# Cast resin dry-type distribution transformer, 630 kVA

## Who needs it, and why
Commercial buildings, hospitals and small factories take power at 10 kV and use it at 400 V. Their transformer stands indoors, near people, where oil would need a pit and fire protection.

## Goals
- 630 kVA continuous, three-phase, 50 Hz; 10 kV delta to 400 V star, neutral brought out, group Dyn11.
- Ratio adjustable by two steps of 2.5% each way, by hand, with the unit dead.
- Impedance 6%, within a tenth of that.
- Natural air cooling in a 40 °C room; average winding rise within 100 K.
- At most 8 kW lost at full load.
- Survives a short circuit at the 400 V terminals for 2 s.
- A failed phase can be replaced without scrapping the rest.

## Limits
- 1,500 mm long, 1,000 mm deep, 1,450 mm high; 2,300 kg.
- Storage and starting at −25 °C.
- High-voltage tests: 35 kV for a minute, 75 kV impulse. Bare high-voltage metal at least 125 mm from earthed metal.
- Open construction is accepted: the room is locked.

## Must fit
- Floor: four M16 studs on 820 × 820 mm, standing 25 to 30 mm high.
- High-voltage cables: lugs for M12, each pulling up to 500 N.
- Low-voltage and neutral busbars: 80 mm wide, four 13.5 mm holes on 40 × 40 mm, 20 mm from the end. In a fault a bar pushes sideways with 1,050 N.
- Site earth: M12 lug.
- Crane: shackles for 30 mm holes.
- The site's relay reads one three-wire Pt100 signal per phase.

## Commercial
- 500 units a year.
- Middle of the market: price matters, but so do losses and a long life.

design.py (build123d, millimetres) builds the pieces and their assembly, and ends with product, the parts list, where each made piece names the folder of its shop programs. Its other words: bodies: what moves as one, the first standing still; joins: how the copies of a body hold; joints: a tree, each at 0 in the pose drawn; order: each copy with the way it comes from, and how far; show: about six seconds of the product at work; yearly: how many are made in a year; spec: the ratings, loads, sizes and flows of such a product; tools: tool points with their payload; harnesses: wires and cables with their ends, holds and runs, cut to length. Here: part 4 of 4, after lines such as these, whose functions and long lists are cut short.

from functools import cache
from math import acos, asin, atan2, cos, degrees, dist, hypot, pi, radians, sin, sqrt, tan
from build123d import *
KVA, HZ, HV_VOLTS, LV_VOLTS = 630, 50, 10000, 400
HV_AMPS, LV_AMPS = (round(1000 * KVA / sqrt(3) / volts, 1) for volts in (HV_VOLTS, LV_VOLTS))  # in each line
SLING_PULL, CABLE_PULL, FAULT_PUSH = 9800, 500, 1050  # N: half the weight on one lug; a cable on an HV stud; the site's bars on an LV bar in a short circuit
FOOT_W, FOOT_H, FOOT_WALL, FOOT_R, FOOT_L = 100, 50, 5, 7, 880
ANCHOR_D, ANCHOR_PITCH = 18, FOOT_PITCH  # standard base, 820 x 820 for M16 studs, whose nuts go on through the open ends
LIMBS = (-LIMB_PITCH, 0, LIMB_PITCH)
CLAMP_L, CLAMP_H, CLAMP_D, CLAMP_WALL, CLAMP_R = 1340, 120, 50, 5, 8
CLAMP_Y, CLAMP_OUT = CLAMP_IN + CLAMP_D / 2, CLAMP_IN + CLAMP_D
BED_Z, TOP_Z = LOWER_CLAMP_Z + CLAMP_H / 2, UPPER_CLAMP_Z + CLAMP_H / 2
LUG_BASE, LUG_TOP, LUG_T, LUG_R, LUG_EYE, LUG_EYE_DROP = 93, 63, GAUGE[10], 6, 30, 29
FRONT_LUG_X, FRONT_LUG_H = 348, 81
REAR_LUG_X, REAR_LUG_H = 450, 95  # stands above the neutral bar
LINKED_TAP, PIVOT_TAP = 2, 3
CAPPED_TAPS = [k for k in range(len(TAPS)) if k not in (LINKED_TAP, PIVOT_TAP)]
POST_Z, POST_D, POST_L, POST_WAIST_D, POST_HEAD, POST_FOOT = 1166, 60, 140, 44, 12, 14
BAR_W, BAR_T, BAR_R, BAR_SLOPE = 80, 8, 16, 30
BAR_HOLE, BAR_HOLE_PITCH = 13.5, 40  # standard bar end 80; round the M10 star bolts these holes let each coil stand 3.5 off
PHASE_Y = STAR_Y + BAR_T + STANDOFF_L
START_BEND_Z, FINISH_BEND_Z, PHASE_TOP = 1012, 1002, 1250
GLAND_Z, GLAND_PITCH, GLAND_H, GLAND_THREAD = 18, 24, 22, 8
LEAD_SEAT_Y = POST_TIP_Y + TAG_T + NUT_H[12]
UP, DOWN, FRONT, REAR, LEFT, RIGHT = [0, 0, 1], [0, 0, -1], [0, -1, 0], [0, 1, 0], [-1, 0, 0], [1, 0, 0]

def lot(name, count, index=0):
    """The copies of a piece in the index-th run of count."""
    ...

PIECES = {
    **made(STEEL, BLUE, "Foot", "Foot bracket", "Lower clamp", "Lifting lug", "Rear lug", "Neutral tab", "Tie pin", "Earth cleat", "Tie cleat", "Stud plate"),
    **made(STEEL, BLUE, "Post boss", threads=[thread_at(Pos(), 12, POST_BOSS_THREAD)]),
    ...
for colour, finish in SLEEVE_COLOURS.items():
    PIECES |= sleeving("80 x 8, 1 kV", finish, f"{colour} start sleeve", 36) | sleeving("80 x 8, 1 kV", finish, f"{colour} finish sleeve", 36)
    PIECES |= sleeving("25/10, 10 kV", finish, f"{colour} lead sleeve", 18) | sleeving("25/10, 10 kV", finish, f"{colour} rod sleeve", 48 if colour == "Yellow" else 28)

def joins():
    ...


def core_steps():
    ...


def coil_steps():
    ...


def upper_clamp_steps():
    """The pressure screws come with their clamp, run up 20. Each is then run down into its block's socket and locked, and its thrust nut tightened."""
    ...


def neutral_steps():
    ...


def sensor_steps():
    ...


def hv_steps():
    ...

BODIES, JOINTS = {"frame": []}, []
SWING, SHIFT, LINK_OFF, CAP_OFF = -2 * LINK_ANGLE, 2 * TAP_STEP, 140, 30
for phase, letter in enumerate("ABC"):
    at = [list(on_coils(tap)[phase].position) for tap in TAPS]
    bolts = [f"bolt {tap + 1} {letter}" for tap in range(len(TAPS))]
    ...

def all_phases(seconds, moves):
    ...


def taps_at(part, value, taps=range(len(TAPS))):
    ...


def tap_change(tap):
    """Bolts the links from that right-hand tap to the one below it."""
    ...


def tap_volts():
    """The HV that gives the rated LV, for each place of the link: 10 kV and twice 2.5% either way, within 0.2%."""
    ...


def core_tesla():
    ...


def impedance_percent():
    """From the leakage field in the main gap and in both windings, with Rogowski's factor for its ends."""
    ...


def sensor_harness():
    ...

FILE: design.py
product = {
    "name": "Cast resin dry-type transformer, 630 kVA",
    "yearly": 500,
    "pieces": PIECES,
    "bodies": BODIES,
    "joins": joins(),
    "joints": JOINTS,
    "harnesses": [sensor_harness()],
    "order": core_steps() + coil_steps() + upper_clamp_steps() + sensor_steps() + neutral_steps() + hv_steps(),
    "show": [all_phases(0.4, taps_at("cap", CAP_OFF, CAPPED_TAPS)), *tap_change(4), *tap_change(0), *tap_change(LINKED_TAP),
             all_phases(0.4, taps_at("cap", 0, CAPPED_TAPS))],
    "spec": {
        "size": [CLAMP_L + GLAND_H, FOOT_L, TOP_Z + REAR_LUG_H],
        "grams": 2_000_000,  # an estimate for this rating with copper windings; there is no oil
        "volts": HV_VOLTS, "amps": HV_AMPS, "hz": HZ, "kva": KVA, "lv_volts": LV_VOLTS, "lv_amps": LV_AMPS,
        "tap_volts": tap_volts(), "tesla": core_tesla(), "impedance_percent": impedance_percent(),
        "ka": 15.2,  # into a short circuit at the LV bars
        "bil_kv": 75, "watts_lost": 7200, "cooling": "AN", "ip": 0,  # IP00: open, for a locked room
        "mates": [*[[copy, "stud M12"] for copy in lot("HV stud", 3)], *[[copy, "bar end 80"] for copy in lot("Finish bar", 3)],
                  *[[copy, "M12"] for copy in lot("Earth boss", 2)], *[[copy, f"holes {ANCHOR_PITCH}"] for copy in lot("Foot", 2)],
                  ["Neutral bar-1", f"holes {BAR_HOLE_PITCH}"]],
        "loads": [{"on": "Lifting lug-1", "newtons": SLING_PULL, "way": UP, "at": [-FRONT_LUG_X, -CLAMP_Y, TOP_Z + FRONT_LUG_H - LUG_EYE_DROP + LUG_EYE / 2]},
                  {"on": "HV stud-1", "newtons": CABLE_PULL, "way": DOWN, "at": [LIMBS[0], -LEAD_SEAT_Y, POST_Z]},
                  {"on": "Finish bar-2", "newtons": FAULT_PUSH, "way": RIGHT, "at": [LIMBS[1], PHASE_Y, PHASE_TOP - BAR_W / 2]}],
        "swap": {"pull": UP, "grip": "Lifting lug-1", "live": False, "tools": True},
    },
}
